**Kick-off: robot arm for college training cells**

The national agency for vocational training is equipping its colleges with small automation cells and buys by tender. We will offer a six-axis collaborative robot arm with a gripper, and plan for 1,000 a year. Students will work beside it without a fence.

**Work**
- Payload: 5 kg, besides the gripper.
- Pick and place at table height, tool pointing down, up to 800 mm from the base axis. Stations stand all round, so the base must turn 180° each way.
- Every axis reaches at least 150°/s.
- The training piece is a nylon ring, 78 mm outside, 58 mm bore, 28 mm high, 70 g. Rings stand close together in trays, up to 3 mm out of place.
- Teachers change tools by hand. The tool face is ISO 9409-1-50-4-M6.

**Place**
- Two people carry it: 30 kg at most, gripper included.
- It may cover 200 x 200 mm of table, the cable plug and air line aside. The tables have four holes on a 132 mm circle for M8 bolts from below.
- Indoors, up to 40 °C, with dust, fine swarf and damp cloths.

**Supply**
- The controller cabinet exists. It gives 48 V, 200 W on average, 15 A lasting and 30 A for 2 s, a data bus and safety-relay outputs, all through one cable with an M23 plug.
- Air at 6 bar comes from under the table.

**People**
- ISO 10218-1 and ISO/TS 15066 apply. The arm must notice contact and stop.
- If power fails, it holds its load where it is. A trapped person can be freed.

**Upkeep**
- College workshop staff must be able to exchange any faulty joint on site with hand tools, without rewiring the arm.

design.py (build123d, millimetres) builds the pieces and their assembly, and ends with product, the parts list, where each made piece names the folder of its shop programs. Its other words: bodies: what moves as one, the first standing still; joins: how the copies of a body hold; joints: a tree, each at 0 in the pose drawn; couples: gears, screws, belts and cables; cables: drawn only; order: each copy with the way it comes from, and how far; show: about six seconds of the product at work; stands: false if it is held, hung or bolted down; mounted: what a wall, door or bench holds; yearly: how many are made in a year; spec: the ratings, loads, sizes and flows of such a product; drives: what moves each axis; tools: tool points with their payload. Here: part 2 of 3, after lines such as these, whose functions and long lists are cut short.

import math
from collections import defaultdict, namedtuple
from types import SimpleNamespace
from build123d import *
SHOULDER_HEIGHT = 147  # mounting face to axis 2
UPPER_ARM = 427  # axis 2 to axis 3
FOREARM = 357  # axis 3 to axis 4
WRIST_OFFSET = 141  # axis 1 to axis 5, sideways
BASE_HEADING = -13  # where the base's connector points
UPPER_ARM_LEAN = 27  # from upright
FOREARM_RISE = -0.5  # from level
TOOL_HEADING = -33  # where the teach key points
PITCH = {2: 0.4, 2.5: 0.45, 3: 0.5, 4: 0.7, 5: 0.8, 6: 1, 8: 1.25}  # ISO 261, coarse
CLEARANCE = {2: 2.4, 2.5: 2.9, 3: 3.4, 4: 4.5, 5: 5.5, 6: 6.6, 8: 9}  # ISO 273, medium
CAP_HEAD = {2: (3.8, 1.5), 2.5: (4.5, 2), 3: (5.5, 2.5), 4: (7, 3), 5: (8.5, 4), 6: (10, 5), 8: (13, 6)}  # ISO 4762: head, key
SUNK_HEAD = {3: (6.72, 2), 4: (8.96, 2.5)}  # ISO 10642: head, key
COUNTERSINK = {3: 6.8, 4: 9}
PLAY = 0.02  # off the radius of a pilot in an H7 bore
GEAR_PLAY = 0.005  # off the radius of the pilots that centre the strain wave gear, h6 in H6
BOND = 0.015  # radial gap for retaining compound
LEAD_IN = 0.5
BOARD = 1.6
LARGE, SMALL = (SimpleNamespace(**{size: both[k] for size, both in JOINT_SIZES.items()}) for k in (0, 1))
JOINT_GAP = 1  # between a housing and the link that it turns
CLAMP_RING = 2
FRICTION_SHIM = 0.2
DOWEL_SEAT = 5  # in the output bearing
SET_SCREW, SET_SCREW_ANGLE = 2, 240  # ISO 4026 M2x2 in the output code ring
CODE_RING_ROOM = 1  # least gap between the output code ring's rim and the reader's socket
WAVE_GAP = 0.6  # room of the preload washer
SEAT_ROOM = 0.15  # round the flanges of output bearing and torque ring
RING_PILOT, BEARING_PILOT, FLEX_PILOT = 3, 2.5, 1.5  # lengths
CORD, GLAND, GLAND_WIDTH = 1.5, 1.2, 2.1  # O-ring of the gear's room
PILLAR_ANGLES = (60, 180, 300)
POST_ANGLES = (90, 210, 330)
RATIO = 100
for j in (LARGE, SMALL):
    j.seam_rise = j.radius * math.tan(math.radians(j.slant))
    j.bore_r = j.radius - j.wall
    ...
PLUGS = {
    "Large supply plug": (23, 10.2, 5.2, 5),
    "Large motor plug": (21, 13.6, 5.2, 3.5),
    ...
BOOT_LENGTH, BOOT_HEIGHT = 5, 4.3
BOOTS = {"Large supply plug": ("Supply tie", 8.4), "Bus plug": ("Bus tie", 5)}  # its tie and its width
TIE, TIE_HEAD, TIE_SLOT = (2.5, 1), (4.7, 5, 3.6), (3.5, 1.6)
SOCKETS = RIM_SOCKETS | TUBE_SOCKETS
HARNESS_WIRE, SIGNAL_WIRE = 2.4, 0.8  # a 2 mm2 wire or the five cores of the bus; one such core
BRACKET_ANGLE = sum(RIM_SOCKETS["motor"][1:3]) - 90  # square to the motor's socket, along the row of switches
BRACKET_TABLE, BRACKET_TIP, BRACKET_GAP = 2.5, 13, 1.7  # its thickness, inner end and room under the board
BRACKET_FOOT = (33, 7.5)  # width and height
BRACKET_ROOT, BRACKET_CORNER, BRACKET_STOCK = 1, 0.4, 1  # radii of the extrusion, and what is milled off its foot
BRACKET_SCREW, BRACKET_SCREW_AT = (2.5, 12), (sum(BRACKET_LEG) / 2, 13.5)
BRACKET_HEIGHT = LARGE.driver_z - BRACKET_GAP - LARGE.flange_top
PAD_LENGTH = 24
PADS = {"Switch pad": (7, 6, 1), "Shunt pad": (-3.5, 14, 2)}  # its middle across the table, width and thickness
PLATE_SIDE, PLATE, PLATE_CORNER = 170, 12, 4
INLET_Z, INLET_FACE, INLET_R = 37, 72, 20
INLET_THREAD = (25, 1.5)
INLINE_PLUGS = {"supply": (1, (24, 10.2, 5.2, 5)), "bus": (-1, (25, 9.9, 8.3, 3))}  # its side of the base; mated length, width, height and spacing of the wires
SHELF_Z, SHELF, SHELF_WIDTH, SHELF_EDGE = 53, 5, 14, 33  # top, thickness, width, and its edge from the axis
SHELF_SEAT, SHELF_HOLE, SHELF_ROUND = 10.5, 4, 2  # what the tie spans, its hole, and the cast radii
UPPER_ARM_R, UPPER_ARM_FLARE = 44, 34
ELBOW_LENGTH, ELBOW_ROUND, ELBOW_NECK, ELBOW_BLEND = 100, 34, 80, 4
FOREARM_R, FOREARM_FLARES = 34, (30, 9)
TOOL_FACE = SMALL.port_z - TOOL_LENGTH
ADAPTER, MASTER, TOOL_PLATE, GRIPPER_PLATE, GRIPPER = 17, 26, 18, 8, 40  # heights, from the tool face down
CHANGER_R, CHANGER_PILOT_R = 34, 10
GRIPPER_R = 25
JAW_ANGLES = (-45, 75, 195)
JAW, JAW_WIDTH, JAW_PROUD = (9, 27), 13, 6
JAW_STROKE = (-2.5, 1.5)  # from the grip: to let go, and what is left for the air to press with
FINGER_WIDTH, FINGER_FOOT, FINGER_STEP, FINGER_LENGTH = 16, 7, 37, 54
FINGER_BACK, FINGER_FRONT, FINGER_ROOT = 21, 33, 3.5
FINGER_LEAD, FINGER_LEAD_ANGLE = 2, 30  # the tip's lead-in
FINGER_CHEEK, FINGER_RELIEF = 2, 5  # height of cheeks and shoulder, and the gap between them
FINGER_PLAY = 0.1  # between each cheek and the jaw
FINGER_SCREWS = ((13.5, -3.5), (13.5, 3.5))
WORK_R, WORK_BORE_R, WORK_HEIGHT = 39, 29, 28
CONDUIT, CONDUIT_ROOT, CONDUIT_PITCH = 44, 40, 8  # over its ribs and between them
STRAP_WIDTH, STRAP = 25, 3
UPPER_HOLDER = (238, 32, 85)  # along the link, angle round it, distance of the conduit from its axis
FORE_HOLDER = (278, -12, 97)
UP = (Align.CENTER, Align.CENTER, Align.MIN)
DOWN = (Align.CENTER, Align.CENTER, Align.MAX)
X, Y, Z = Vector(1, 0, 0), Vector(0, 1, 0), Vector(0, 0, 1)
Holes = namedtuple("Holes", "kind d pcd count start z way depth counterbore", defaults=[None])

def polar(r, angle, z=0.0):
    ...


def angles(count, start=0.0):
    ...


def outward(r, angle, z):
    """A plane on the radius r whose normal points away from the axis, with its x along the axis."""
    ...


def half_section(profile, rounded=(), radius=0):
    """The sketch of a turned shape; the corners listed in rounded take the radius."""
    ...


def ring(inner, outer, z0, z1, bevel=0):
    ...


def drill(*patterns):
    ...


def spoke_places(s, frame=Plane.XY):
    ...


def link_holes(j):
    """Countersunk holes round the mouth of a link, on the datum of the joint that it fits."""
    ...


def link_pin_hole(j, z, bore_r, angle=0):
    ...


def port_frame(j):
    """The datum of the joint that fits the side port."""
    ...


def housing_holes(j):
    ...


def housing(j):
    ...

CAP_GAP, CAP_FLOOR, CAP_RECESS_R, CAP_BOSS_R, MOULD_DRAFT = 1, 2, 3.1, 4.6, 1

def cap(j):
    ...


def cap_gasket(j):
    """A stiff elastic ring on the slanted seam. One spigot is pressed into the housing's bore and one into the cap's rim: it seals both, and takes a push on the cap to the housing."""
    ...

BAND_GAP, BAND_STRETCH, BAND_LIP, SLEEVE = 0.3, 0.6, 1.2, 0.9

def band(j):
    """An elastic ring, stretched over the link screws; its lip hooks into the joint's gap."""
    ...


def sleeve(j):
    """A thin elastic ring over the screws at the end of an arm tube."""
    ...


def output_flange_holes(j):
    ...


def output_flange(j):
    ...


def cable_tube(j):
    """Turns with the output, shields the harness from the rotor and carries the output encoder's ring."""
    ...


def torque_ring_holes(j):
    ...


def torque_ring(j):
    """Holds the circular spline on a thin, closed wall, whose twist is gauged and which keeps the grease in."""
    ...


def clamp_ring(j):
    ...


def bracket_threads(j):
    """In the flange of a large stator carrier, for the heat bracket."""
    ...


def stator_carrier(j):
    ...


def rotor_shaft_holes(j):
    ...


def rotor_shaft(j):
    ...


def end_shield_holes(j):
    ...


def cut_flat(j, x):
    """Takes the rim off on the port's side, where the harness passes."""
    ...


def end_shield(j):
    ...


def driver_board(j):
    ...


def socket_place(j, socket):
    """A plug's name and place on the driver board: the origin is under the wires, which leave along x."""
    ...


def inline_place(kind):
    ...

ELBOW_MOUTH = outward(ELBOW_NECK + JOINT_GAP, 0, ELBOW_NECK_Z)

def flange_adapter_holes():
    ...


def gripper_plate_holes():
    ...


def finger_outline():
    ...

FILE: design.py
def make_finger():
    """Two cheeks and a shoulder locate it on its jaw. Its tip is curved to the bore of the ring that it grips from inside, and has a lead-in."""
    lead = FINGER_LEAD / math.tan(math.radians(FINGER_LEAD_ANGLE))
    tip = [(WORK_BORE_R - FINGER_LEAD, -FINGER_LENGTH), (WORK_R, -FINGER_LENGTH), (WORK_R, -FINGER_STEP), (WORK_BORE_R, -FINGER_STEP), (WORK_BORE_R, lead - FINGER_LENGTH)]
    with BuildPart() as part:
        extrude(half_section(finger_outline(), [finger_outline()[2]], FINGER_ROOT), amount=FINGER_WIDTH / 2, both=True)
        revolve(half_section(tip), Axis.Z, mode=Mode.SUBTRACT)
        with Locations((JAW[1], 0, 0)):
            for size in ((JAW[1], JAW_WIDTH + 2 * FINGER_PLAY), (FINGER_RELIEF, FINGER_WIDTH)):
                Box(*size, FINGER_CHEEK, align=(Align.MAX, Align.CENTER, Align.MIN), mode=Mode.SUBTRACT)
        with Locations(*FINGER_SCREWS):
            Hole(CLEARANCE[3] / 2, FINGER_FOOT)
    return part.part


# ================================================================ bought units of the joints; none of them is seen from outside
def race(j, gap):
    """The crossed rollers' track, drawn as one ridge on the inner ring"""
    mid, r = (j.bearing_z + 1 + j.bearing_back) / 2, j.race_r
    side = math.copysign(0.3, gap)
    return [(r + side, mid - j.roller + side - gap), (r + j.roller + gap, mid), (r + side, mid + j.roller - side + gap)]


def output_bearing_holes(j):
    (flange, _, count), (flex, _, flexes) = j.flange_screw, j.flex_screw
    return [Holes("tap", flange, j.flange_pcd, count, 180 / count, j.bearing_z, 1, 2 * flange - 1), Holes("tap", flex, j.flex_pcd, flexes, 0, j.flex_z - FRICTION_SHIM, -1, 1.5 * flex + 1),
            Holes("ream", j.dowel[0], j.flange_pcd, 1, 0, j.bearing_z, 1, DOWEL_SEAT)]


def output_bearing_inner(j):
    """A ground recess in its back centres the flexspline's boss."""
    r, z, face, boss_r, step = j.race_r - 0.3, j.bearing_z, j.flex_z - FRICTION_SHIM, j.flex_boss[0], j.bearing_back - 1.8
    with BuildPart() as part:
        revolve(half_section([(j.flange_pilot_r, z, LEAD_IN), (r, z, 0.3), *race(j, -0.02), (r, step, 0.3), (boss_r + 5, step), (boss_r + 5, j.flex_z + FLEX_PILOT, 1),
                              (boss_r, j.flex_z + FLEX_PILOT, 0.3), (boss_r, face), (j.flex_bore_r, face), (j.flex_bore_r, z + 3.5), (j.flange_pilot_r, z + 3.5)]), Axis.Z)
        drill(*output_bearing_holes(j))
    return part.part


def output_bearing_outer(j):
    """A ground pilot on its back centres it in the torque ring."""
    r, z, back, rim, pilot = j.race_r + 0.3, j.bearing_z + 1, j.bearing_back, j.seat_r - SEAT_ROOM, j.gauge_r[0] - GEAR_PLAY
    flange_z = back - j.bearing_flange
    with BuildPart() as part:
        revolve(half_section([(r, z), (j.bearing_body_r, z, LEAD_IN), (j.bearing_body_r, flange_z), (rim, flange_z, 0.3), (rim, back, LEAD_IN), (pilot, back),
                              (pilot, back + BEARING_PILOT, 0.3), (pilot - 2, back + BEARING_PILOT), (pilot - 2, back - 1.5), (r, back - 1.5), *race(j, 0.02)[::-1]]), Axis.Z)
        drill(torque_ring_holes(j)[0]._replace(z=flange_z, depth=j.bearing_flange))
    return part.part


def output_seal(j):
    """A steel case covered in rubber; the lip presses on the output flange."""
    r, lip = j.seal_r + 0.15, j.spigot_r - 0.65
    with BuildPart() as part:
        revolve(half_section([(lip + 0.8, 0), (r, 0), (r, j.seal, 0.3), (r - 1.4, j.seal), (r - 1.4, 1.2), (lip + 1.8, 1.2), (lip + 1.8, j.seal - 0.5),
                              (lip + 0.6, j.seal - 0.5), (lip, j.seal - 1.2)]), Axis.Z)
    return part.part


def gear_o_ring(j):
    with BuildPart() as part:
        Torus(j.gland_r + CORD / 2, CORD / 2)
    return part.part


HARNESS = (("supply", -0.5, "black plastic"), ("supply", 0.5, "red plastic"), ("bus", 0, "grey plastic"))  # each wire: its plug, its side of that plug, its colour


def lane_angle(side):
    """Where a wire of the harness lies in a cable tube, from the middle of the supply pair."""
    return -120 * side or 180


def cable_bush(j):
    """Slit rubber that is pressed into the tube's mouth and grips each wire, so that the harness's twist ends here."""
    r, z = j.tube_r - 1 + 0.2, j.pocket_z
    with BuildPart() as part:
        revolve(half_section([(0, z - 1), (r + 2, z - 1), (r + 2, z), (r, z), (r, j.tube_z + 5, LEAD_IN), (0, j.tube_z + 5)]), Axis.Z)
        with Locations(*[polar(j.lane_r, lane_angle(side), z) for _, side, _ in HARNESS]):
            Hole(HARNESS_WIRE / 2)
    return part.part


def flexspline(j):
    (boss_r, boss), z, r, wall = j.flex_boss, j.flex_z, j.flex_r, 0.5
    pilot, floor = boss_r - GEAR_PLAY, z + FLEX_PILOT + 0.5
    with BuildPart() as part:
        revolve(half_section([(j.flex_bore_r, z), (pilot, z, 0.2), (pilot, floor), (r - 0.3, floor, 2), (r - 0.3, j.spline_z - 1), (r, j.spline_z),
                              (r, j.spline_z + j.spline), (r - 0.3 - wall, j.spline_z + j.spline), (r - 0.3 - wall, floor + wall, 1.7),
                              (boss_r, floor + wall), (boss_r, z + boss), (j.flex_bore_r, z + boss)]), Axis.Z)
        drill(Holes("clear", CLEARANCE[j.flex_screw[0]], j.flex_pcd, j.flex_screw[2], 0, z, 1, boss))
    return part.part


def friction_shim(j):
    """Trebles the torque that the flexspline's screws pass by friction."""
    with BuildPart() as part:
        revolve(ring(j.flex_bore_r, j.flex_boss[0] - 0.2, j.flex_z - FRICTION_SHIM, j.flex_z), Axis.Z)
        drill(Holes("clear", CLEARANCE[j.flex_screw[0]], j.flex_pcd, j.flex_screw[2], 0, j.flex_z, -1, FRICTION_SHIM))
    return part.part


def circular_spline(j):
    with BuildPart() as part:
        revolve(ring(j.flex_r + 0.3, j.spline_r - GEAR_PLAY, j.spline_z, j.spline_z + j.spline, LEAD_IN), Axis.Z)
        drill(Holes("clear", CLEARANCE[j.spline_screw[0]], j.spline_pcd, j.spline_screw[2], 15, j.spline_z, 1, j.spline))
    return part.part


def wave_generator(j):
    """The hollow cam in its thin ball bearing; its hub clamps the motor's front bearing."""
    z0, z1, r, seat_r = j.spline_z, j.spline_z + j.spline - 0.3, j.flex_r - 0.9, j.front_bearing[0] / 2 + PLAY / 2
    with BuildPart() as part:
        revolve(half_section([(j.shaft_bore_r, z0), (r, z0, LEAD_IN), (r, z1, 0.3), (seat_r + 1.7, z1), (seat_r + 1.7, j.front_bearing_z),
                              (seat_r, j.front_bearing_z, 0.3), (seat_r, j.shaft_z), (j.shaft_bore_r, j.shaft_z)]), Axis.Z)
        revolve(ring(0.8 * r, 0.94 * r, z0 + 1, z1), Axis.Z, mode=Mode.SUBTRACT)
        with Locations(*[polar(0.87 * r, a, (z0 + z1) / 2) for a in angles(23)]):
            Cylinder(0.08 * r, 0.12 * r)  # the balls in their cage
        drill(Holes("clear", CLEARANCE[j.cam_screw[0]], j.cam_pcd, j.cam_screw[2], 45, z0, 1, j.shaft_z - z0))
    return part.part


def stator_stack(j):
    with BuildPart() as part:
        revolve(ring(j.stator_bore_r, j.stator_r, j.stator_z, j.stack_top), Axis.Z)
        with Locations((0, 0, j.stator_z)), PolarLocations(j.stator_bore_r, 18):
            Box(2.4, 1.2, j.stack, align=UP, mode=Mode.SUBTRACT)
    return part.part


def stator_windings(j):
    inner, outer = j.stator_bore_r + 1.3, j.stator_r - j.stator_rim
    with BuildPart() as part:
        for z, end in ((j.stator_z, j.stator_z - j.winding), (j.stack_top, j.stack_top + j.winding)):
            revolve(half_section([(inner, z), (outer, z), (outer, end, 1), (inner, end, 1)]), Axis.Z)
            with Locations((0, 0, end)), PolarLocations((inner + outer) / 2, 18):
                Box(outer - inner + 2, 0.9, 1.5 * j.winding, mode=Mode.SUBTRACT)
    return part.part


def rotor(j):
    r = j.stator_bore_r - 0.6
    with BuildPart() as part:
        revolve(ring(j.rotor_bore_r, r, j.stator_z - 2, j.stack_top + 2), Axis.Z)
        with Locations((0, 0, j.stator_z - 2)), PolarLocations(r, 20):
            Box(4, 0.5, j.stack + 4, align=UP, mode=Mode.SUBTRACT)
    return part.part


def raceway(bore, outside, width, gap=0.0):
    r = bore / 2 + 0.16 * (outside - bore) + gap
    return [(r, 0.3), (r, width / 2 - 1), (r - 0.4, width / 2), (r, width / 2 + 1), (r, width - 0.3)]


def ball_bearing_inner(bore, outside, width):
    track = raceway(bore, outside, width)
    with BuildPart() as part:
        revolve(half_section([(bore / 2, 0), (track[0][0], 0), *track[1:-1], (track[0][0], width), (bore / 2, width)]), Axis.Z)
    return part.part


def ball_bearing_outer(bore, outside, width):
    """The balls and both seals are drawn as part of it"""
    land, r = outside / 2 - 0.16 * (outside - bore), outside / 2
    with BuildPart() as part:
        revolve(half_section([(land, 0.3), (land, 0), (r, 0, 0.2), (r, width, 0.2), (land, width), (land, width - 0.3), *raceway(bore, outside, width, 0.04)[::-1]]), Axis.Z)
    return part.part


def wave_washer(j):
    bore, outside = j.wave_washer
    with BuildPart() as part:  # drawn flat and a little taller than its room
        revolve(ring(bore / 2, outside / 2, -0.2, WAVE_GAP), Axis.Z)
    return part.part


def brake_key(j):
    width, length, _ = j.key
    with BuildPart() as part:
        with BuildSketch():
            SlotOverall(length, width)
        extrude(amount=width)
    return part.part


BRAKE_PLATE = 1.5  # counter plate, lined disc and armature


def brake_magnet(j):
    """Counter plate, three spacers, the sprung armature and the coil's body."""
    z, bore_r = j.shield_top, j.tail_r + j.brake_hub + 0.5
    d, _, count = j.brake_screw
    with BuildPart() as part:
        revolve(ring(bore_r, j.brake_r, z, z + BRAKE_PLATE), Axis.Z)
        revolve(ring(bore_r, j.brake_r - 0.5, z + 2 * BRAKE_PLATE, z + 3 * BRAKE_PLATE - 0.2), Axis.Z)
        revolve(ring(bore_r, j.brake_r, z + 3 * BRAKE_PLATE, z + j.brake, 0.3), Axis.Z)
        with Locations((0, 0, z)), PolarLocations(j.brake_pcd / 2, count):
            Cylinder(0.9 * d, j.brake - 2, align=UP)
        drill(Holes("clear", CLEARANCE[d], j.brake_pcd, count, 0, z + j.brake, -1, j.brake, (2 * d, j.brake - j.brake_grip)))
    return part.part


def brake_disc(j):
    z, (width, _, depth) = j.shield_top, j.key
    with BuildPart() as part:
        revolve(ring(j.tail_r + PLAY, j.tail_r + j.brake_hub, z + 0.3, z + j.brake - 0.5), Axis.Z)
        revolve(ring(j.tail_r + 1, j.brake_pcd / 2 - 0.9 * j.brake_screw[0] - 0.5, z + BRAKE_PLATE + 0.05, z + 2 * BRAKE_PLATE - 0.05), Axis.Z)
        with Locations((0, j.tail_r, z)):
            Box(width, 2 * (width - depth + 0.2), j.brake, align=UP, mode=Mode.SUBTRACT)
    return part.part


def motor_code_ring(j):
    """Its lip seats on the shaft's end and keeps the tube's bearing in."""
    z, lip_r, bore_r = j.shaft_end, j.tube_bearing[1] / 2 - 0.7, j.tail_r + BOND
    with BuildPart() as part:
        revolve(half_section([(bore_r, z - 3, 0.3), (bore_r + 3, z - 3), (bore_r + 3, z - 1), (j.code_r, z - 1), (j.code_r, z + 1), (lip_r, z + 1), (lip_r, z), (bore_r, z)]), Axis.Z)
    return part.part


def output_code_ring(j):
    """Set to its gap over the reader with a feeler, and held there by a set screw."""
    top, face, bore_r = j.tube_end + 0.5, j.reader_z + BOARD + 1.5, j.tube_r + PLAY / 2
    with BuildPart() as part:
        revolve(half_section([(bore_r, j.reader_z, 0.3), (bore_r + 1.5, j.reader_z), (bore_r + 1.5, face), (j.code_r, face), (j.code_r, face + 2), (bore_r + 2.2, face + 2),
                              (bore_r + 2.2, top), (bore_r, top, 0.3)]), Axis.Z)
        with Locations(outward(j.tube_r + 1, SET_SCREW_ANGLE, j.set_screw_z)):
            Hole(SET_SCREW / 2, SET_SCREW)
    return part.part


def reader_socket_r(j):
    """Where the ribbon leaves the reader's socket, whose back stands clear of the turning output code ring."""
    return max(j.pillar_r, j.code_r + CODE_RING_ROOM + PLUGS["Six-way plug"][0])


def encoder_reader(j):
    """One board with a read head on each side, for the motor's ring and the output's. It stands on posts of its own, clear of the pillars that carry the cap."""
    with BuildPart() as part:
        revolve(ring(j.tube_r + 2.5, j.pillar_r + 3.5, j.reader_z, j.reader_z + BOARD), Axis.Z)
        cut_flat(j, j.way_floor)
        with BuildSketch(Plane.XY.offset(j.reader_z)), PolarLocations(j.pillar_r + 4, len(PILLAR_ANGLES), PILLAR_ANGLES[0]):
            SlotCenterToCenter(8, 9)
        extrude(amount=BOARD, mode=Mode.SUBTRACT)
        with Locations((j.code_r - 3, 0, j.reader_z + BOARD / 2)):
            Box(5, 5, BOARD + 2)
        with Locations(Plane(polar(reader_socket_r(j), SOCKETS["encoder"][1], j.reader_z + BOARD), x_dir=polar(1, SOCKETS["encoder"][1]))):
            Box(*PLUGS["Six-way plug"][:3], align=(Align.MAX, Align.CENTER, Align.MIN))
        drill(end_shield_holes(j)[2]._replace(z=j.reader_z + BOARD, depth=BOARD))
    return part.part


def gauge_foil(j):
    """A flexible strip round the torque ring's wall, with four pairs of gauges at 45 degrees."""
    r, z = j.gauge_r[1], j.gauge_end
    with BuildPart() as part:
        with Locations((0, 0, z - 7.5)):
            Box(2 * j.radius, 5, 5, align=UP)
            Box(5, 2 * j.radius, 5, align=UP)
        revolve(ring(0, j.radius, z - 3.5, z - 1), Axis.Z)
        revolve(ring(r, r + 0.3, z - 10, z), Axis.Z, mode=Mode.INTERSECT)
    return part.part


def make_plug(name):
    """A keyed plug in its board socket."""
    (length, width, height, _), boot, behind = PLUGS[name], BOOT_LENGTH * (name in BOOTS), (Align.MAX, Align.CENTER, Align.MIN)
    with BuildPart() as part:
        with Locations((-boot, 0, 0)):
            Box(length - boot, width, height, align=behind)
        chamfer(part.edges().filter_by(Axis.X).group_by(Axis.Z)[-1].sort_by(Axis.Y)[0], height / 4)
        if boot:
            Box(boot, BOOTS[name][1], BOOT_HEIGHT, align=behind)
    return part.part


def make_inline_plug(kind):
    """Both keyed halves, mated. The origin is under the middle of the base socket's half, so that the other one pulls out past the tie."""
    length, width, height, _ = INLINE_PLUGS[kind][1]
    with BuildPart() as part:
        with Locations((-length / 4, 0, 0)):
            Box(length, width, height, align=UP)
        chamfer(part.edges().filter_by(Axis.X).group_by(Axis.Z)[-1].sort_by(Axis.Y)[0], height / 4)
    return part.part


def cable_tie(across, above, below):
    """Drawn tight round what lies above its origin and the board or shelf below it."""
    (width, strap), high = TIE, above + below
    with BuildPart() as part:
        with BuildSketch(Plane.YZ), Locations((0, above - high / 2)):
            RectangleRounded(across + 2 * strap, high + 2 * strap, strap)
            Rectangle(across, high, mode=Mode.SUBTRACT)
        extrude(amount=width / 2, both=True)
        with Locations((0, 0, above)):
            Box(*TIE_HEAD, align=UP)
    return part.part


def make_tie(plug):
    return cable_tie(BOOTS[plug][1], BOOT_HEIGHT, BOARD)


def make_inline_tie(kind):
    return cable_tie(SHELF_SEAT, INLINE_PLUGS[kind][1][2], SHELF)


# ================================================================ fasteners
def shank(d, length):
    return [(0, -length), (d / 2, -length, 0.1 * d)]


def cut_hexagon(across, top, depth):
    with BuildSketch(Plane.XY.offset(top), mode=Mode.PRIVATE) as hexagon:
        RegularPolygon(across / 2, 6, major_radius=False)
    extrude(hexagon.sketch, amount=-depth, mode=Mode.SUBTRACT)


def make_cap_screw(d, length):
    head, key = CAP_HEAD[d]
    with BuildPart() as part:
        revolve(half_section([*shank(d, length), (d / 2, 0), (head / 2, 0), (head / 2, d, 0.1 * d), (0, d)]), Axis.Z)
        cut_hexagon(key, d, d / 2)
    return part.part


def make_sunk_screw(d, length):
    head, key = SUNK_HEAD[d]
    with BuildPart() as part:
        revolve(half_section([*shank(d, length), (d / 2, (d - head) / 2), (head / 2, 0), (0, 0)]), Axis.Z)
        cut_hexagon(key, 0, 0.45 * d)
    return part.part


def make_set_screw():
    with BuildPart() as part:
        revolve(half_section([*shank(SET_SCREW, SET_SCREW), (SET_SCREW / 2, 0), (0, 0)]), Axis.Z)
        cut_hexagon(0.9, 0, 0.8)
    return part.part


def make_dowel(d, length):
    with BuildPart() as part:
        revolve(ring(0, d / 2, 0, length, 0.1 * d), Axis.Z)
    return part.part


def standoff_thread(length):
    return min(length - 1, 7.5)


def make_standoff(length, stud):
    with BuildPart() as part:
        with BuildSketch():
            RegularPolygon(2.75, 6, major_radius=False, rotation=30)
        extrude(amount=length)
        Cylinder(1.5, stud, align=DOWN)
        with Locations((0, 0, length)):
            Hole(1.5, standoff_thread(length))
    return part.part


# ================================================================ bought fittings, gripper and conduit holders
def make_base_socket():
    r = INLET_THREAD[0] / 2
    with BuildPart() as part:
        revolve(half_section([(0, -16), (r - 3, -16), (r - 3, -10), (r, -10, 1), (r, 0), (INLET_R - 1, 0), (INLET_R - 1, 4, 1), (11.5, 4), (11.5, 18, 1), (0, 18)]), Axis.Z)
    return part.part


def make_base_plug():
    with BuildPart() as part:
        revolve(half_section([(0, 18), (11.5, 18), (11.5, 6), (16, 6, 1), (16, 24, 1), (14, 24), (14, 48, 1), (9, 48), (9, 60, 2), (0, 60)]), Axis.Z)
        with BuildSketch(Plane.XY.offset(49)):
            RegularPolygon(12, 6, major_radius=False)
        extrude(amount=7)
        with Locations((0, 0, 15)), PolarLocations(16.4, 16):
            Cylinder(1.2, 20, mode=Mode.SUBTRACT)  # grip of the coupling nut
    return part.part


def make_teach_key():
    with BuildPart() as part:
        revolve(half_section([(0, -16), (4.5, -16), (4.5, -10), (6, -10, 0.5), (6, 0), (7.5, 0), (7.5, 2.5, 1), (5, 2.5), (5, 1.5), (4.7, 1.5), (4.7, 3, 0.4), (0, 3)]), Axis.Z)
    return part.part


def make_tool_socket():
    with BuildPart() as part:
        revolve(half_section([(0, -12), (5, -12, 0.5), (5, 0), (6.5, 0), (6.5, 3, 0.5), (4, 3), (4, -4), (0, -4)]), Axis.Z)
    return part.part


def make_tool_plug():
    """An angled M8 plug whose cable leaves toward the gripper."""
    with BuildPart() as part:
        revolve(half_section([(0, -3), (4, -3, 0.5), (4, 3), (5, 3), (5, 10), (4.5, 10), (4.5, 22, 1), (0, 22)]), Axis.Z)
        with BuildSketch(Plane((0, 0, 17), z_dir=-X)):
            Circle(3.5)
        extrude(amount=14)
    return part.part


MASTER_PORTS = ((20, -9), (50, -9))  # angle and height of each M5 air port
TOOL_PLATE_PORTS = ((-58, -9), (-82, -9))
GRIPPER_PORTS = ((-20, -17), (-20, -29))
AIR_THREAD = 5


def cut_air_ports(r, ports):
    with Locations(*[outward(r, *port) for port in ports]):
        CounterBoreHole(AIR_THREAD / 2, 5, 1, 6.5)


def make_changer_master():
    """Drawn coupled to its plate, without the lock and its release"""
    screws = flange_adapter_holes()[2]
    with BuildPart() as part:
        revolve(half_section([(0, -MASTER - 9), (11, -MASTER - 9, 2), (11, -MASTER), (CHANGER_R, -MASTER, 1), (CHANGER_R, 0, 1),
                              (CHANGER_PILOT_R - PLAY, 0), (CHANGER_PILOT_R - PLAY, 3, LEAD_IN), (0, 3)]), Axis.Z)
        with Locations((0, -CHANGER_R - 3, -MASTER)):
            Box(26, 14, 18, align=UP)  # signal block
        drill(screws._replace(kind="clear", d=CLEARANCE[5], z=-MASTER, depth=MASTER, counterbore=(9.5, 10)))
        cut_air_ports(CHANGER_R, MASTER_PORTS)
    return part.part


def changer_plate_holes():
    return [gripper_plate_holes()[0]._replace(kind="tap", d=4, z=-TOOL_PLATE, way=1, depth=10)]


def make_changer_plate():
    with BuildPart() as part:
        revolve(half_section([(CHANGER_PILOT_R, -TOOL_PLATE, LEAD_IN), (CHANGER_R, -TOOL_PLATE, 1), (CHANGER_R, 0, 1), (11, 0, 1), (11, -10), (CHANGER_PILOT_R, -10)]), Axis.Z)
        with BuildSketch(outward(CHANGER_R - 1, 90, -TOOL_PLATE / 2)):
            Circle(4)
        extrude(amount=28)  # parking pin
        drill(flange_adapter_holes()[2]._replace(kind="clear", d=9.5, z=-TOOL_PLATE, depth=TOOL_PLATE), *changer_plate_holes())
        cut_air_ports(CHANGER_R, TOOL_PLATE_PORTS)
    return part.part


def jaw_section(r, play=0.0):
    """The tee of a jaw at the radius r, with the gripper's face at z = 0."""
    head, neck = 8 + play, JAW_WIDTH / 2 + play
    half = [(neck, -JAW_PROUD), (neck, 3 - play), (head, 3 - play), (head, 6 + play)]
    with BuildSketch(Plane.YZ.offset(r), mode=Mode.PRIVATE) as tee:
        Polygon(*half, *[(-y, z) for y, z in half[::-1]], align=None)
    return tee.sketch


def gripper_holes():
    return [gripper_plate_holes()[1]._replace(kind="tap", d=4, depth=8, counterbore=None)]


def make_gripper_body():
    with BuildPart() as part:
        revolve(half_section([(0, -GRIPPER), (GRIPPER_R, -GRIPPER, LEAD_IN), (GRIPPER_R, 0, LEAD_IN), (CHANGER_PILOT_R, 0, LEAD_IN), (CHANGER_PILOT_R, -2.5), (0, -2.5)]), Axis.Z)
        for angle in JAW_ANGLES:
            slot = Pos(0, 0, -GRIPPER) * Rot(0, 0, angle)
            extrude(slot * jaw_section(0, 0.04), amount=GRIPPER_R + 1, mode=Mode.SUBTRACT)
            with Locations(slot * Pos((sum(JAW) + sum(JAW_STROKE)) / 2, 0, 6)):
                Box(4 + JAW_STROKE[1] - JAW_STROKE[0], 4.2, 2.2, align=UP, mode=Mode.SUBTRACT)  # ends the jaw's stroke
        with PolarLocations(GRIPPER_R - 1, 2, 35):
            Cylinder(2, GRIPPER - 8, align=DOWN, mode=Mode.SUBTRACT)  # switch grooves
        drill(*gripper_holes())
        cut_air_ports(GRIPPER_R, GRIPPER_PORTS)
    return part.part


def make_gripper_jaw():
    with BuildPart() as part:
        extrude(jaw_section(JAW[0]), amount=JAW[1] - JAW[0])
        with Locations((sum(JAW) / 2, 0, 6)):
            Box(4, 4, 2, align=UP)  # taken by the piston's wedge
        with Locations(*[(x, y, -JAW_PROUD) for x, y in FINGER_SCREWS]):
            Cylinder(1.5, 6.5, align=UP, mode=Mode.SUBTRACT)
    return part.part


ELBOW_OUTLET = Vector(16, 0, 11)  # where the tube leaves an air elbow


def make_air_elbow():
    with BuildPart() as part:
        revolve(half_section([(1, -4), (AIR_THREAD / 2, -4, 0.4), (AIR_THREAD / 2, 0), (4.7, 0), (4.7, 16, 1), (0, 16), (0, 12), (1, 12)]), Axis.Z)
        with Locations(Plane(ELBOW_OUTLET, z_dir=X)):
            Cylinder(3.8, ELBOW_OUTLET.X - 2, align=DOWN)
            CounterBoreHole(0.9, 2.05, 10, ELBOW_OUTLET.X)
    return part.part


def make_work_ring():
    with BuildPart() as part:
        revolve(ring(WORK_BORE_R, WORK_R, -WORK_HEIGHT, 0), Axis.Z)
        fillet(part.edges().filter_by(GeomType.CIRCLE).group_by(SortBy.RADIUS)[-1], 3)
    return part.part


def strap(arm_r):
    with BuildPart() as part:
        revolve(ring(arm_r, arm_r + STRAP, -STRAP_WIDTH / 2, STRAP_WIDTH / 2, 0.8), Axis.Z)
    return part.part


def buckle(arm_r):
    with BuildPart() as part:
        revolve(ring(arm_r + STRAP, arm_r + STRAP + 1.5, -5, 5, 0.4), Axis.Z, 75)
        revolve(ring(arm_r + STRAP, arm_r + STRAP + 5, -9, 9, 1.5), Axis.Z, 24)
    return part.part


def conduit_holder(arm_r, reach):
    """A saddle on the strap, a post and a hinged ring round the conduit."""
    ring_r, length = CONDUIT / 2 + 6, 44
    with BuildPart() as part:
        with BuildSketch(Plane.XY.offset(-STRAP_WIDTH / 2 - 3)):
            Polygon((arm_r - 9, -26), (arm_r + 9, -26), (arm_r + 14, -16), (reach, -16), (reach, 16), (arm_r + 14, 16), (arm_r + 9, 26), (arm_r - 9, 26), align=None)
            Circle(arm_r + STRAP, mode=Mode.SUBTRACT)
        extrude(amount=STRAP_WIDTH + 6)
        with Locations((reach, 0, 0)):
            Cylinder(ring_r, length)
            chamfer(part.edges().filter_by(GeomType.CIRCLE).filter_by(lambda e: abs(abs(e.arc_center.Z) - length / 2) < 0.01), 2)
            with Locations((0, ring_r, 0)):
                Cylinder(5, 26)  # hinge
            with Locations((0, -ring_r, 0)):
                Box(16, 10, 22)  # latch
            Cylinder(CONDUIT / 2, length, mode=Mode.SUBTRACT)
    return part.part


# ================================================================ the pieces that come in two sizes
def make_large_housing():
    return housing(LARGE)


def make_large_torque_ring():
    return torque_ring(LARGE)


def make_large_gauge_foil():
    return gauge_foil(LARGE)


def make_large_circular_spline():
    return circular_spline(LARGE)


def make_large_output_bearing_inner():
    return output_bearing_inner(LARGE)


def make_large_output_bearing_outer():
    return output_bearing_outer(LARGE)


def make_large_flexspline():
    return flexspline(LARGE)


def make_large_friction_shim():
    return friction_shim(LARGE)


def make_large_clamp_ring():
    return clamp_ring(LARGE)


def make_large_output_seal():
    return output_seal(LARGE)


def make_large_output_flange():
    return output_flange(LARGE)


def make_large_cable_tube():
    return cable_tube(LARGE)


def make_large_cable_bush():
    return cable_bush(LARGE)


def make_large_gear_o_ring():
    return gear_o_ring(LARGE)


def make_large_stator_carrier():
    return stator_carrier(LARGE)


def make_large_stator_stack():
    return stator_stack(LARGE)


def make_large_stator_windings():
    return stator_windings(LARGE)


def make_large_rotor():
    return rotor(LARGE)


def make_large_rotor_shaft():
    return rotor_shaft(LARGE)


def make_large_front_bearing_inner():
    return ball_bearing_inner(*LARGE.front_bearing)

def make_large_front_bearing_outer():
    return ball_bearing_outer(*LARGE.front_bearing)


def make_large_rear_bearing_inner():
    return ball_bearing_inner(*LARGE.rear_bearing)


def make_large_rear_bearing_outer():
    return ball_bearing_outer(*LARGE.rear_bearing)


def make_large_tube_bearing_inner():
    return ball_bearing_inner(*LARGE.tube_bearing)


def make_large_tube_bearing_outer():
    return ball_bearing_outer(*LARGE.tube_bearing)


def make_large_wave_generator():
    return wave_generator(LARGE)


def make_large_wave_washer():
    return wave_washer(LARGE)


def make_large_end_shield():
    return end_shield(LARGE)


def make_large_brake_key():
    return brake_key(LARGE)


def make_large_brake_magnet():
    return brake_magnet(LARGE)


def make_large_brake_disc():
    return brake_disc(LARGE)


def make_large_motor_code_ring():
    return motor_code_ring(LARGE)


def make_large_output_code_ring():
    return output_code_ring(LARGE)


def make_large_encoder_reader():
    return encoder_reader(LARGE)


def make_large_driver_board():
    return driver_board(LARGE)


def make_large_cap_gasket():
    return cap_gasket(LARGE)


def make_large_cap():
    return cap(LARGE)


def make_large_band():
    return band(LARGE)


def make_large_sleeve():
    return sleeve(LARGE)


def make_small_sleeve():
    return sleeve(SMALL)


def make_small_housing():
    return housing(SMALL)


def make_small_torque_ring():
    return torque_ring(SMALL)


def make_small_gauge_foil():
    return gauge_foil(SMALL)


def make_small_circular_spline():
    return circular_spline(SMALL)


def make_small_output_bearing_inner():
    return output_bearing_inner(SMALL)


def make_small_output_bearing_outer():
    return output_bearing_outer(SMALL)


def make_small_flexspline():
    return flexspline(SMALL)


def make_small_friction_shim():
    return friction_shim(SMALL)


def make_small_clamp_ring():
    return clamp_ring(SMALL)


def make_small_output_seal():
    return output_seal(SMALL)


def make_small_output_flange():
    return output_flange(SMALL)


def make_small_cable_tube():
    return cable_tube(SMALL)


def make_small_cable_bush():
    return cable_bush(SMALL)


def make_small_gear_o_ring():
    return gear_o_ring(SMALL)


def make_small_stator_carrier():
    return stator_carrier(SMALL)


def make_small_stator_stack():
    return stator_stack(SMALL)


def make_small_stator_windings():
    return stator_windings(SMALL)


def make_small_rotor():
    return rotor(SMALL)


def make_small_rotor_shaft():
    return rotor_shaft(SMALL)


def make_small_front_bearing_inner():
    return ball_bearing_inner(*SMALL.front_bearing)


def make_small_front_bearing_outer():
    return ball_bearing_outer(*SMALL.front_bearing)


def make_small_rear_bearing_inner():
    return ball_bearing_inner(*SMALL.rear_bearing)


def make_small_rear_bearing_outer():
    return ball_bearing_outer(*SMALL.rear_bearing)


def make_small_tube_bearing_inner():
    return ball_bearing_inner(*SMALL.tube_bearing)


def make_small_tube_bearing_outer():
    return ball_bearing_outer(*SMALL.tube_bearing)


def make_small_wave_generator():
    return wave_generator(SMALL)


def make_small_wave_washer():
    return wave_washer(SMALL)


def make_small_end_shield():
    return end_shield(SMALL)


def make_small_brake_key():
    return brake_key(SMALL)


def make_small_brake_magnet():
    return brake_magnet(SMALL)


def make_small_brake_disc():
    return brake_disc(SMALL)


def make_small_motor_code_ring():
    return motor_code_ring(SMALL)


def make_small_output_code_ring():
    return output_code_ring(SMALL)


def make_small_encoder_reader():
    return encoder_reader(SMALL)


def make_small_driver_board():
    return driver_board(SMALL)


def make_small_cap_gasket():
    return cap_gasket(SMALL)


def make_small_cap():
    return cap(SMALL)


def make_small_band():
    return band(SMALL)


def make_upper_arm_strap():
    return strap(UPPER_ARM_R)


def make_upper_arm_conduit_holder():
    return conduit_holder(UPPER_ARM_R, UPPER_HOLDER[2])


def make_upper_arm_buckle():
    return buckle(UPPER_ARM_R)


def make_forearm_strap():
    return strap(FOREARM_R)


def make_forearm_conduit_holder():
    return conduit_holder(FOREARM_R, FORE_HOLDER[2])


def make_forearm_buckle():
    return buckle(FOREARM_R)


# ================================================================ where everything stands
AHEAD = -X  # where the arm reaches; the caps of shoulder and elbow face -Y
ALONG_UPPER = Z.rotate(Axis.Y, -UPPER_ARM_LEAN)
ALONG_FORE = AHEAD.rotate(Axis.Y, FOREARM_RISE)
SHOULDER = Z * (PLATE + SHOULDER_HEIGHT)
ELBOW = SHOULDER + ALONG_UPPER * UPPER_ARM
WRIST = ELBOW + ALONG_FORE * FOREARM - Y * WRIST_OFFSET  # where axes 4 and 5 meet
HAND = WRIST + AHEAD * (SMALL.port_z + SMALL.port)  # where axes 5 and 6 meet
BASE = Plane(Z * PLATE, x_dir=polar(1, BASE_HEADING))

Joint = namedtuple("Joint", "name size case out case_body out_body bush_angle")


def joint(name, size, origin, axis, port, link, case_body, out_body, bush_angle=60):
    """case and out are the joint's datum as its housing and its output stand; bush_angle is where the supply pair leaves the output."""
    return Joint(name, size, Plane(origin, port, axis), Plane(origin, link, axis), case_body, out_body, bush_angle)


JOINTS = [
    joint("base swivel", LARGE, SHOULDER - Z * LARGE.port_z, Z, -Y, BASE.x_dir, "turret", "base", 90),
    joint("shoulder", LARGE, SHOULDER - Y * LARGE.port, -Y, ALONG_UPPER, Z, "upper arm", "turret"),
    joint("elbow", LARGE, ELBOW - Y * LARGE.port, -Y, -ALONG_UPPER, ALONG_FORE, "upper arm", "forearm", 240),
    joint("wrist 1", SMALL, WRIST + Y * SMALL.port, Y, -ALONG_FORE, -AHEAD, "forearm", "first wrist link"),
    joint("wrist 2", SMALL, WRIST + AHEAD * SMALL.port_z, -AHEAD, Y, Z, "first wrist link", "second wrist link"),
    joint("wrist 3", SMALL, HAND - Z * SMALL.port_z, Z, -AHEAD, polar(1, TOOL_HEADING), "second wrist link", "tool"),
]
J1, J2, J3, J4, J5, J6 = JOINTS
LINKS = ["base", "turret", "upper arm", "forearm", "first wrist link", "second wrist link", "tool"]
UPPER_TUBE = Plane(J2.case.location * port_frame(LARGE).offset(-JOINT_GAP).location)
FORE_TUBE = Plane(J3.out.location * ELBOW_MOUTH.offset(-JOINT_GAP).location)
ADAPTER_AT = J6.out.offset(TOOL_FACE)
MASTER_AT = ADAPTER_AT.offset(-ADAPTER)
TOOL_PLATE_AT = MASTER_AT.offset(-MASTER)
GRIPPER_PLATE_AT = TOOL_PLATE_AT.offset(-TOOL_PLATE)
GRIPPER_AT = GRIPPER_PLATE_AT.offset(-GRIPPER_PLATE)
JAWS_AT = GRIPPER_AT.offset(-GRIPPER)
UPPER_STRAP = Plane(UPPER_TUBE.origin + ALONG_UPPER * (UPPER_HOLDER[0] - LARGE.port + JOINT_GAP),
                    Y.cross(ALONG_UPPER).rotate(Axis((0, 0, 0), ALONG_UPPER), UPPER_HOLDER[1]), ALONG_UPPER)
FORE_STRAP = Plane(FORE_TUBE.origin + ALONG_FORE * (FORE_HOLDER[0] - ELBOW_NECK), Y.cross(ALONG_FORE).rotate(Axis((0, 0, 0), ALONG_FORE), FORE_HOLDER[1]), ALONG_FORE)

# The conduit's course, as points and headings. It slides freely through the table's hole, under which 400 mm of it hang in a loop with the air tubes
TABLE_CONDUIT = [(Vector(196, -15, 0), Z), (Vector(134, -68, 135), Vector(-0.65, -0.3, 0.7))]
UPPER_CONDUIT = [(Vector(15, -108, 283), Vector(-0.58, -0.05, 0.81)), *[(UPPER_STRAP.from_local_coords((UPPER_HOLDER[2], 0, z)), ALONG_UPPER) for z in (-25, 25)],
                 (Vector(-74, -92, 561), Vector(-0.06, 0.1, 1))]
CONDUIT_ARCH = (Vector(-112, -68, 690), Vector(-0.75, 0.25, 0.6))
FORE_CONDUIT = [(Vector(-262, -42, 680), Vector(-0.96, 0.03, -0.28)), *[(FORE_STRAP.from_local_coords((FORE_HOLDER[2], 0, z)), ALONG_FORE) for z in (-25, 25)],
                (Vector(-615, -53, 613), Vector(-0.95, -0.14, -0.28)), (Vector(-684, -66, 592), Vector(-0.94, -0.2, -0.27))]


def conduit_path(course):
    with BuildLine(mode=Mode.PRIVATE) as path:
        for (start, leaving), (end, arriving) in zip(course, course[1:]):
            Spline(start, end, tangents=(leaving.normalized(), arriving.normalized()))
    return path.wire()


def ribbed_conduit(course):
    """The ribs of the conduit where it leaves the table or rides with a link; where it flexes, at shoulder and elbow, it is left smooth"""
    path = conduit_path(course)
    ribs, root, crest = round(path.length / CONDUIT_PITCH), CONDUIT_ROOT / 2 + 0.3, CONDUIT / 2
    shares = [(0, root), *(((k + at) / ribs, r) for k in range(ribs) for at, r in ((0.25, crest), (0.75, crest), (1, root)))]

    def section(share, r):
        way = path % share
        return Plane(path @ share, x_dir=Y.cross(way), z_dir=way) * Circle(r)

    outside, inside = [section(*at) for at in shares], [section(k / ribs, CONDUIT_ROOT / 2) for k in range(ribs + 1)]
    with BuildPart() as part:
        loft(outside, ruled=True)
        loft(inside, ruled=True, mode=Mode.SUBTRACT)
    return part.part


def make_table_conduit():
    return ribbed_conduit(TABLE_CONDUIT)


def make_upper_arm_conduit():
    return ribbed_conduit(UPPER_CONDUIT)


def make_forearm_conduit():
    return ribbed_conduit(FORE_CONDUIT)


GREY, BLUE = "#b9bcc1 paint", "#2c5ca8 plastic"
pieces, places, bodies, joins, cables = {}, defaultdict(list), {link: [] for link in LINKS}, [], []


def made(name, material, finish):
    pieces[name] = {"folder": name.lower().replace(" ", "_"), "material": material, "finish": finish}
    return name


def bought(name, sold_as, material=None, finish=None, grams=None, **more):
    given = {"bought": sold_as, "material": material, "finish": finish, "grams": grams, **more}
    pieces[name] = {word: value for word, value in given.items() if value}
    return name


def thread(male, d, start, end, pitch=None):
    return {"male": male, "d": d, "pitch": pitch or PITCH[d], "from": start, "to": end}


def tapped(patterns):
    return [thread(False, h.d, polar(h.pcd / 2, a, h.z), polar(h.pcd / 2, a, h.z + h.way * h.depth)) for h in patterns if h.kind == "tap" for a in angles(h.count, h.start)]


def air_threads(r, ports):
    return [thread(False, AIR_THREAD, polar(r - 1, *port), polar(r - 6.5, *port)) for port in ports]


def place(name, body, *frames):
    """Adds a copy of a piece to a body, at frames that each lie within the one before; gives the copy's name."""
    location = Location()
    for frame in frames:
        location = location * (frame.location if isinstance(frame, Plane) else frame)
    places[name].append(location)
    bodies.setdefault(body, []).append(f"{name}-{len(places[name])}")
    return bodies[body][-1]


def cap_screw(d, length):
    return bought(f"Cap screw M{d}x{length}", f"ISO4762 M{d}x{length}", finish="blackened steel")


def dowel(d, length):
    return bought(f"Dowel {d}x{length}", f"ISO2338 {d}x{length}")


def screw_circle(screw, body, frame, holes, z, way):
    """Cap screws on the circle of the holes, with their heads on z and their tips toward way."""
    turn = Rot(180 if way > 0 else 0, 0, 0)
    return [place(cap_screw(*screw[:2]), body, frame, Pos(polar(holes.pcd / 2, a, z)), turn) for a in angles(holes.count, holes.start)]


def put(copies, way=None, travel=60):
    step = {"put": [copies] if isinstance(copies, str) else list(copies)}
    return step if way is None else {**step, "from": way, "travel": travel}


def group(name, steps, way, travel):
    return [{"group": name, "steps": steps}, put("@" + name, way, travel)]


def link_screws(j, body, *frames):
    """Countersunk screws round the mouth of a link; gives the steps that drive them."""
    d, length, _ = j.link_screw
    name = bought(f"Link screw M{d}x{length}", f"ISO10642 M{d}x{length}", finish="zinc steel")
    sunk = Pos(0, 0, (SUNK_HEAD[d][0] - COUNTERSINK[d]) / 2)
    return [put(place(name, body, *frames, at, sunk), Plane(places[name][-1]).z_dir, length + 4) for at in spoke_places(link_holes(j))]


def close_joint(axis, link):
    """Screws a link to a joint's output and stretches the band over the screws."""
    j = axis.size
    steps = link_screws(j, axis.out_body, axis.out)
    copy = place(made(f"{j.name} band", "TPU", BLUE), axis.out_body, axis.out.offset(-BAND_GAP))
    joins.append([copy, link, "press"])
    return [*steps, {"put": [copy], "in_place": "opened"}]  # it waits on the link while the screws are driven


def close_tube(j, link, body, *frames):
    """Screws an arm tube into the mouth of a link and slides the sleeve over the screws."""
    steps = link_screws(j, body, *frames)
    copy = place(made(f"{j.name} sleeve", "TPU", GREY.replace("paint", "plastic")), body, *frames, Pos(0, 0, -JOINT_GAP))
    joins.append([copy, link, "press"])
    return [*steps, {"put": [copy], "in_place": "opened"}]  # it waits on the tube while the screws are driven


# The units that the joints are built from: what is bought, and the grams of its parts
UNITS = {
    "reducer": (("strain wave reducer, high-torque hollow cup component set 25, 100 to 1, 87 N m at 2000 rpm, 140 N m average, 204 N m peak, 369 N m in an emergency", 190, 84, 150), ("strain wave reducer, hollow cup component set 17 with a boss of 16 bore, 100 to 1, 24 N m", 70, 29, 46)),
    "output bearing": (("flanged crossed roller bearing 20 x 108 x 18, static 22 kN", 385, 440), ("flanged crossed roller bearing 16 x 73 x 14, static 9 kN", 130, 160)),
    "motor": (("frameless torque motor 76 x 26, bore 38, 2.05 N m, wound for 48 V 3000 rpm 15 A, with thermistor", 320, 130, 150), ("frameless torque motor 50 x 14, bore 28, 0.42 N m, 48 V 3800 rpm 4.4 A, with thermistor", 90, 35, 38)),
    "brake": (("thin spring-applied brake 2 N m, 48 V 8 W, 76 x 15", 340, 45), ("thin spring-applied brake 0.32 N m, 48 V 5 W, 48 x 12", 85, 18)),
    "encoder": (("dual magnetic ring encoder 44, absolute 19 bit, 3.3 V", 22, 22, 20), ("dual magnetic ring encoder 44 with a short reader, absolute 19 bit, 3.3 V", 22, 22, 10)),
    "front bearing": (("ball bearing 6806-2RS 30 x 42 x 7", 9, 17), ("BEARING 6805", None, None)),
    "rear bearing": (("BEARING 6805", None, None), ("ball bearing 6705-2RS 25 x 32 x 4", 2.8, 4.2)),
    "tube bearing": (("ball bearing 6702-2RS 15 x 21 x 4", 1.3, 2), ("ball bearing 6702-2RS 15 x 21 x 4", 1.3, 2)),
}
# N m at the joint, rated and peak, as the gears' maker gives them. Through a gear of 70% efficiency the motors give 143 and 29, for as long as their thermistors allow.
# Stretched level with gripper and load, the shoulder carries about 130: over the rating, within the 140 that the gear may carry on average.
# Its brake holds 200, and puts 190 on the gear when it stops that arm on its way down.
RATINGS = {"Large": (87, 204), "Small": (24, 54)}
PLUG_NAMES = {
    "Large supply plug": ("XT30PW board socket with booted plug, 2 pins, 15 A, 30 A peak", 3), "Large motor plug": ("MR30PW board socket with plug, 3 pins, 15 A, 30 A peak", 4),
    "Bus plug": ("JST GH board socket with latched and booted plug, 5 pins, 1 A", 0.5),
    "Two-way plug": ("JST SH board socket with plug, 2 pins, 1 A", 0.1), "Three-way plug": ("JST SH board socket with plug, 3 pins, 1 A", 0.1),
    "Four-way plug": ("JST SH board socket with plug, 4 pins, 1 A", 0.2), "Six-way plug": ("JST SH board socket with plug, 6 pins, 1 A", 0.2),
}
TIE_NAME = "cable tie 2.5 x 100, nylon, 80 N"
INLINE_NAMES = {"supply": ("XT30U inline socket with plug, 2 pins, 15 A, 30 A peak", 2), "bus": ("Micro-Fit 3.0 inline socket with latched plug, 6 pins, 5 A", 2)}
hinges, couples, drives, closing = [], [], [], []


def fit_plugs(board, body, frame, sockets):
    """Gives the steps that fit a board's plugs, and the step that ties the harness down."""
    plugs = [place(bought(name, PLUG_NAMES[name][0], "PA66", "#e8e0c0 plastic", PLUG_NAMES[name][1]), body, frame, at) for name, at in sockets]
    joins.extend([copy, board, "solder"] for copy in plugs)  # only the socket is soldered; its plug pulls out
    ties = {plug: place(bought(BOOTS[name][0], TIE_NAME, "PA66", "black plastic", 0.3, flexible=True), body, frame, at, Pos(-BOOT_LENGTH / 2, 0, 0))
            for plug, (name, at) in zip(plugs, sockets) if name in BOOTS}
    joins.extend([tie, plug, "tie"] for plug, tie in ties.items())
    return [put(board), put(plugs, frame.z_dir, 20)], {"put": list(ties.values()), "in_place": "tied"}


def fit_inline_plug(kind):
    """Lays one of the base socket's plugs on its shelf and ties it down; gives the steps."""
    sold_as, grams = INLINE_NAMES[kind]
    plug = place(bought(f"Inline {kind} plug", sold_as, "PA66", "#e8e0c0 plastic", grams), "base", BASE, inline_place(kind))
    tie = place(bought(f"Inline {kind} tie", TIE_NAME, "PA66", "black plastic", 0.3, flexible=True), "base", BASE, inline_place(kind))
    joins.extend([tie, held, "tie"] for held in (plug, "Base-1"))
    return [put(plug, Z), {"put": [tie], "in_place": "tied"}]


def link_pin(j, hole, spigot, body, frame):
    """Presses the pin that clocks a link into its spigot; gives the step."""
    at = Plane(frame.location * outward(j.port_r - 1 - j.link_pin[1], hole.start, hole.z).location)
    copy = place(dowel(*j.link_pin), body, at)
    joins.append([copy, spigot, "press"])
    return put(copy, at.z_dir, 15)


def cool_bridge(axis):
    """Stands the heat bracket with its pads in a large joint; gives the steps."""
    body, rear, at = axis.case_body, axis.case.z_dir, Rot(0, 0, BRACKET_ANGLE) * Pos(0, 0, LARGE.flange_top)
    bracket = place(made("Heat bracket", "aluminium 6061-T6", "aluminium"), body, axis.case, at)
    screws = [screw for hole in bracket_threads(LARGE) for screw in screw_circle(BRACKET_SCREW, body, axis.case, hole, hole.z + BRACKET_FOOT[1], -1)]
    pads = [place(bought(name, f"soft thermal pad {PAD_LENGTH} x {width} x {thick}, silicone, 6 W/mK, insulating, adhesive on one side", "silicone rubber", "grey rubber", round(width * thick / 13, 1)),
                  body, axis.case, at, Pos(BRACKET_TIP + BRACKET_CORNER, y, BRACKET_HEIGHT)) for name, (y, width, thick) in PADS.items()]
    joins.extend([pad, bracket, "glue"] for pad in pads)
    return [put(bracket, rear), put(screws, rear, 90), put(pads, rear)]


def build_joint(axis):
    """Places every piece of one joint; gives the steps that put it together."""
    j, case, out, rear = axis.size, axis.case, axis.out, axis.case.z_dir
    fixed, turned, spun = axis.case_body, axis.out_body, f"{axis.name} rotor"

    def own(name, material, finish, body, *frames):
        return place(made(f"{j.name} {name}", material, finish), body, out if body == turned else case, *frames)

    def part(name, unit, k, material, finish, body, *frames, **more):
        sold = UNITS[unit][j is SMALL]
        return place(bought(f"{j.name} {name}", sold[0], material, finish, sold[k], **more), body, out if body == turned else case, *frames)

    def ball_bearing(unit, z, inner_body, outer_body):
        return [part(f"{unit} {name}", unit, k, "bearing steel", "bright steel", body, Pos(0, 0, z)) for name, k, body in (("inner", 1, inner_body), ("outer", 2, outer_body))]

    def standoffs(length, stud, z, spots):
        name = bought(f"Standoff M3x{length}+{stud}", f"male-female hexagon standoff M3 x {length} + {stud}, 5.5 across flats, steel", "steel", "zinc steel", round(0.2 * length, 1),
                      threads=[thread(True, 3, Z * 0, Z * -stud), thread(False, 3, Z * length, Z * (length - standoff_thread(length)))])
        return [place(name, fixed, case, Rot(0, 0, a), Pos(j.pillar_r, 0, z)) for a in spots]

    shell = own("housing", "aluminium A356", GREY, fixed)
    sensor = own("torque ring", "aluminium 7075-T6", "aluminium", fixed)
    gauges = place(bought(f"{j.name} gauge foil", f"strain gauge bridge 1000 ohm on a polyimide strip, for {2 * j.gauge_r[1]:g} mm", "polyimide", "#c87820 plastic", 0.4, flexible=True), fixed, case)
    spline = part("circular spline", "reducer", 1, "ductile iron", "grey steel", fixed)
    spline_screws = screw_circle(j.spline_screw, fixed, case, torque_ring_holes(j)[1], j.spline_z + j.spline, -1)
    inner = part("output bearing inner", "output bearing", 1, "bearing steel", "bright steel", turned, threads=tapped(output_bearing_holes(j)))
    outer = part("output bearing outer", "output bearing", 2, "bearing steel", "bright steel", fixed)
    flex = part("flexspline", "reducer", 2, "alloy steel", "bright steel", turned)
    shim = place(bought(f"{j.name} friction shim", f"diamond-coated friction shim {2 * j.flex_bore_r:g} x {2 * j.flex_boss[0] - 0.4:g} x {FRICTION_SHIM}", "steel", "nickel", round(j.flex_boss[0] ** 2 / 390, 1)), turned, out)
    clamp_z = j.flex_z + j.flex_boss[1]
    clamp = own("clamp ring", "stainless steel 304", "stainless steel", turned, Pos(0, 0, clamp_z))
    flex_screws = screw_circle(j.flex_screw, turned, out, output_bearing_holes(j)[1], clamp_z + CLAMP_RING, -1)
    bearing_screws = screw_circle(j.bearing_screw, fixed, case, housing_holes(j)[0], j.bearing_back - j.bearing_flange, 1)
    seal = place(bought(f"{j.name} output seal", f"thin-section rotary shaft seal {2 * j.spigot_r:g} x {2 * j.seal_r:g} x {j.seal}, nbr", "rubber NBR", "black rubber", j.seal_r // 4), fixed, case)
    flange = own("output flange", "aluminium 7075-T6", "aluminium", turned)
    tube = own("cable tube", "stainless steel 304", "stainless steel", turned, out.location.inverse(), case, Rot(0, 0, SET_SCREW_ANGLE))
    bush = place(bought(f"{j.name} cable bush", f"slit strain relief bush for a hole of {2 * j.tube_r - 2:g} mm, three wires, nbr", "rubber NBR", "black rubber", round(j.tube_r**2 / 50, 1)),
                 turned, out, Rot(0, 0, axis.bush_angle))
    pin = place(dowel(*j.dowel), turned, out, Pos(j.flange_pcd / 2, 0, j.bearing_z + DOWEL_SEAT - j.dowel[1]))
    flange_screws = screw_circle(j.flange_screw, turned, out, output_flange_holes(j)[0], j.pocket_z, 1)

    carrier = own("stator carrier", "aluminium 6061-T6", "aluminium", fixed)
    o_ring = place(bought(f"{j.name} gear O-ring", f"ORING {2 * j.gland_r:g}x{CORD}", "rubber NBR"), fixed, case, Pos(0, 0, j.gland_z + GLAND_WIDTH / 2))
    stack = part("stator stack", "motor", 1, "laminated silicon steel", "steel", fixed)
    windings = part("stator windings", "motor", 2, "copper, potted", "copper", fixed)
    magnets = part("rotor", "motor", 3, "steel ring with neodymium magnets", "nickel", spun)
    shaft = own("rotor shaft", "steel C45", "blackened steel", spun)
    front = ball_bearing("front bearing", j.front_bearing_z, spun, fixed)
    back = ball_bearing("rear bearing", j.rear_bearing_z, spun, fixed)
    tail = ball_bearing("tube bearing", j.shaft_end - j.tube_bearing[2], turned, spun)
    cam = part("wave generator", "reducer", 3, "bearing steel", "bright steel", spun)
    cam_screws = screw_circle(j.cam_screw, spun, case, rotor_shaft_holes(j)[0], j.spline_z, 1)
    washer = place(bought(f"{j.name} wave washer", f"wave spring washer {j.wave_washer[0]} x {j.wave_washer[1]} for a {j.rear_bearing[1]} mm bearing seat, 40 N", "spring steel", "blackened steel", 0.5, flexible=True),
                   fixed, case, Pos(0, 0, j.rear_bearing_top))
    shield = own("end shield", "aluminium 6061-T6", "aluminium", fixed)
    key = place(bought(f"{j.name} brake key", f"parallel key DIN6885 A {j.key[0]} x {j.key[0]} x {j.key[1]}, steel C45", "steel C45", "bright steel", j.key[0] ** 3 / 40),
                spun, case, outward(j.tail_r - j.key[2], 90, j.key_z))
    brake = [part("brake magnet", "brake", 1, "steel", "zinc steel", fixed), part("brake disc", "brake", 2, "steel with friction lining", "dark grey steel", spun)]
    brake_screws = screw_circle(j.brake_screw, fixed, case, end_shield_holes(j)[1], j.shield_top + j.brake_grip, -1)
    carrier_screws = screw_circle(j.carrier_screw, fixed, case, housing_holes(j)[1], j.flange_top, -1)
    motor_ring = part("motor code ring", "encoder", 1, "stainless steel", "dark grey steel", spun)
    output_ring = part("output code ring", "encoder", 2, "stainless steel", "dark grey steel", turned, out.location.inverse(), case,
                       threads=[thread(False, SET_SCREW, *(polar(j.tube_r + r, SET_SCREW_ANGLE, j.set_screw_z) for r in (2.2, 0)))])
    set_screw = place(bought("Set screw", f"ISO4026 M{SET_SCREW}x{SET_SCREW}"), turned, case, outward(j.tube_r + SET_SCREW, SET_SCREW_ANGLE, j.set_screw_z))
    reader = part("encoder reader", "encoder", 3, "FR4", "#1c3f8f plastic", fixed)
    reader_screws = screw_circle((3, 6), fixed, case, end_shield_holes(j)[2], j.reader_z + BOARD, -1)
    driver = own("driver board", "FR4", "green", fixed, Pos(0, 0, j.driver_z))
    gasket = own("cap gasket", "TPU", BLUE, fixed)
    cover = own("cap", "PC-ABS", BLUE, fixed)
    cover_screws = screw_circle((3, 6), fixed, case, end_shield_holes(j)[0], j.cap_seat + CAP_FLOOR, -1)

    joins.extend([a, b, "glue"] for a, b in ((gauges, sensor), (stack, carrier), (magnets, shaft), (front[1], carrier), (tail[1], shaft), (motor_ring, shaft)))
    joins.extend([a, b, "press"] for a, b in ((seal, shell), (front[0], shaft), (back[0], shaft), (tube, flange), (bush, tube), (gasket, shell)))
    joins.extend([a, b, "press"] for a, b in ((pin, inner), (key, shaft), (tail[0], tube)))  # push fits m6, P9 and h5, drawn at their nominal size
    housing_moves = LINKS.index(fixed) > LINKS.index(turned)
    hinges.append({"name": spun, "type": "hinge", "on": fixed, "moves": spun, "at": case.origin + rear * j.stator_z, "axis": rear})
    couples.append({"follows": spun, "drive": axis.name, "ratio": RATIO if housing_moves else -RATIO, "between": [cam, flex], "unit": True})
    drives.append({"joint": axis.name, "by": [stack, magnets], "rated": RATINGS[j.name][0], "peak": RATINGS[j.name][1], "speed": 180, "brake": True})

    long = j.top + 20
    rotor_steps = [put(shaft), put(magnets, rear), put(back, rear), put(tail, rear), put(key, case.y_dir, 30)]
    motor_steps = [put(carrier), {"put": [o_ring], "in_place": "opened"}, put(front, rear), put([stack, windings], rear), *group(f"{axis.name} rotor set", rotor_steps, rear, 90), put(cam, -rear), put(cam_screws, -rear),
                   put(washer, rear), put(shield, rear), put(standoffs(j.post, 10, j.shield_top, POST_ANGLES), rear), put(standoffs(j.pillars[0], 10, j.shield_top, PILLAR_ANGLES), rear),
                   put(brake, rear), put(brake_screws, rear), put(motor_ring, rear)]
    driver_steps, tie_down = fit_plugs(driver, fixed, case, [socket_place(j, s) for s in SOCKETS])
    closing.extend([tie_down, put(gasket, rear, 90), put(cover, rear, 90), put(cover_screws, rear)])
    return [put(shell),
            *group(f"{axis.name} sensor", [put(sensor), {"put": [gauges], "in_place": "wound"}, put(spline, rear), put(spline_screws, rear)], -rear, 90),
            *group(f"{axis.name} bearing", [put([inner, outer]), put(pin, -rear), put(shim, rear), put(flex, rear), put(clamp, rear), put(flex_screws, rear)], -rear, 90),
            put(bearing_screws, -rear), put(seal, -rear),
            *group(f"{axis.name} output", [put(flange), put(tube, rear), link_pin(j, link_pin_hole(j, j.link_screw_z, j.pocket_r), flange, turned, out)], -rear, long), put(flange_screws, -rear),
            *group(f"{axis.name} motor", motor_steps, rear, long), put(carrier_screws, rear, 90),
            put(reader, rear), put(reader_screws, rear), put(output_ring, rear), put(set_screw, Plane(places["Set screw"][-1]).z_dir, 10), *(cool_bridge(axis) if j is LARGE else []),
            *group(f"{axis.name} driver", driver_steps, rear, 60), put(standoffs(j.pillars[1], 6, j.driver_z + BOARD, PILLAR_ANGLES), rear), put(bush, -rear)]


def joint_unit(axis, way, travel=60):
    return group(f"{axis.name} joint", build_joint(axis), way, travel)


def pinned_tube(j, copy, holes, body, frame):
    return group(f"{body} tube", [put(copy), *(link_pin(j, hole, copy, body, frame) for hole in holes if hole.kind == "ream")], frame.z_dir, 60)


def air_elbows(frame, r, ports, swings):
    """Elbows in a row of ports, each swung round its thread; gives their steps and their places."""
    name = bought("Air elbow", "push-in banjo elbow M5, 4 mm tube, 10 bar", "brass and PBT", "black plastic", 4, threads=[thread(True, AIR_THREAD, Z * 0, Z * -4)])
    seats = [Plane(frame.location * outward(r - 1, *port).location * Rot(0, 0, swing)) for port, swing in zip(ports, swings)]
    return [put(place(name, "tool", seat), seat.z_dir, 30) for seat in seats], seats
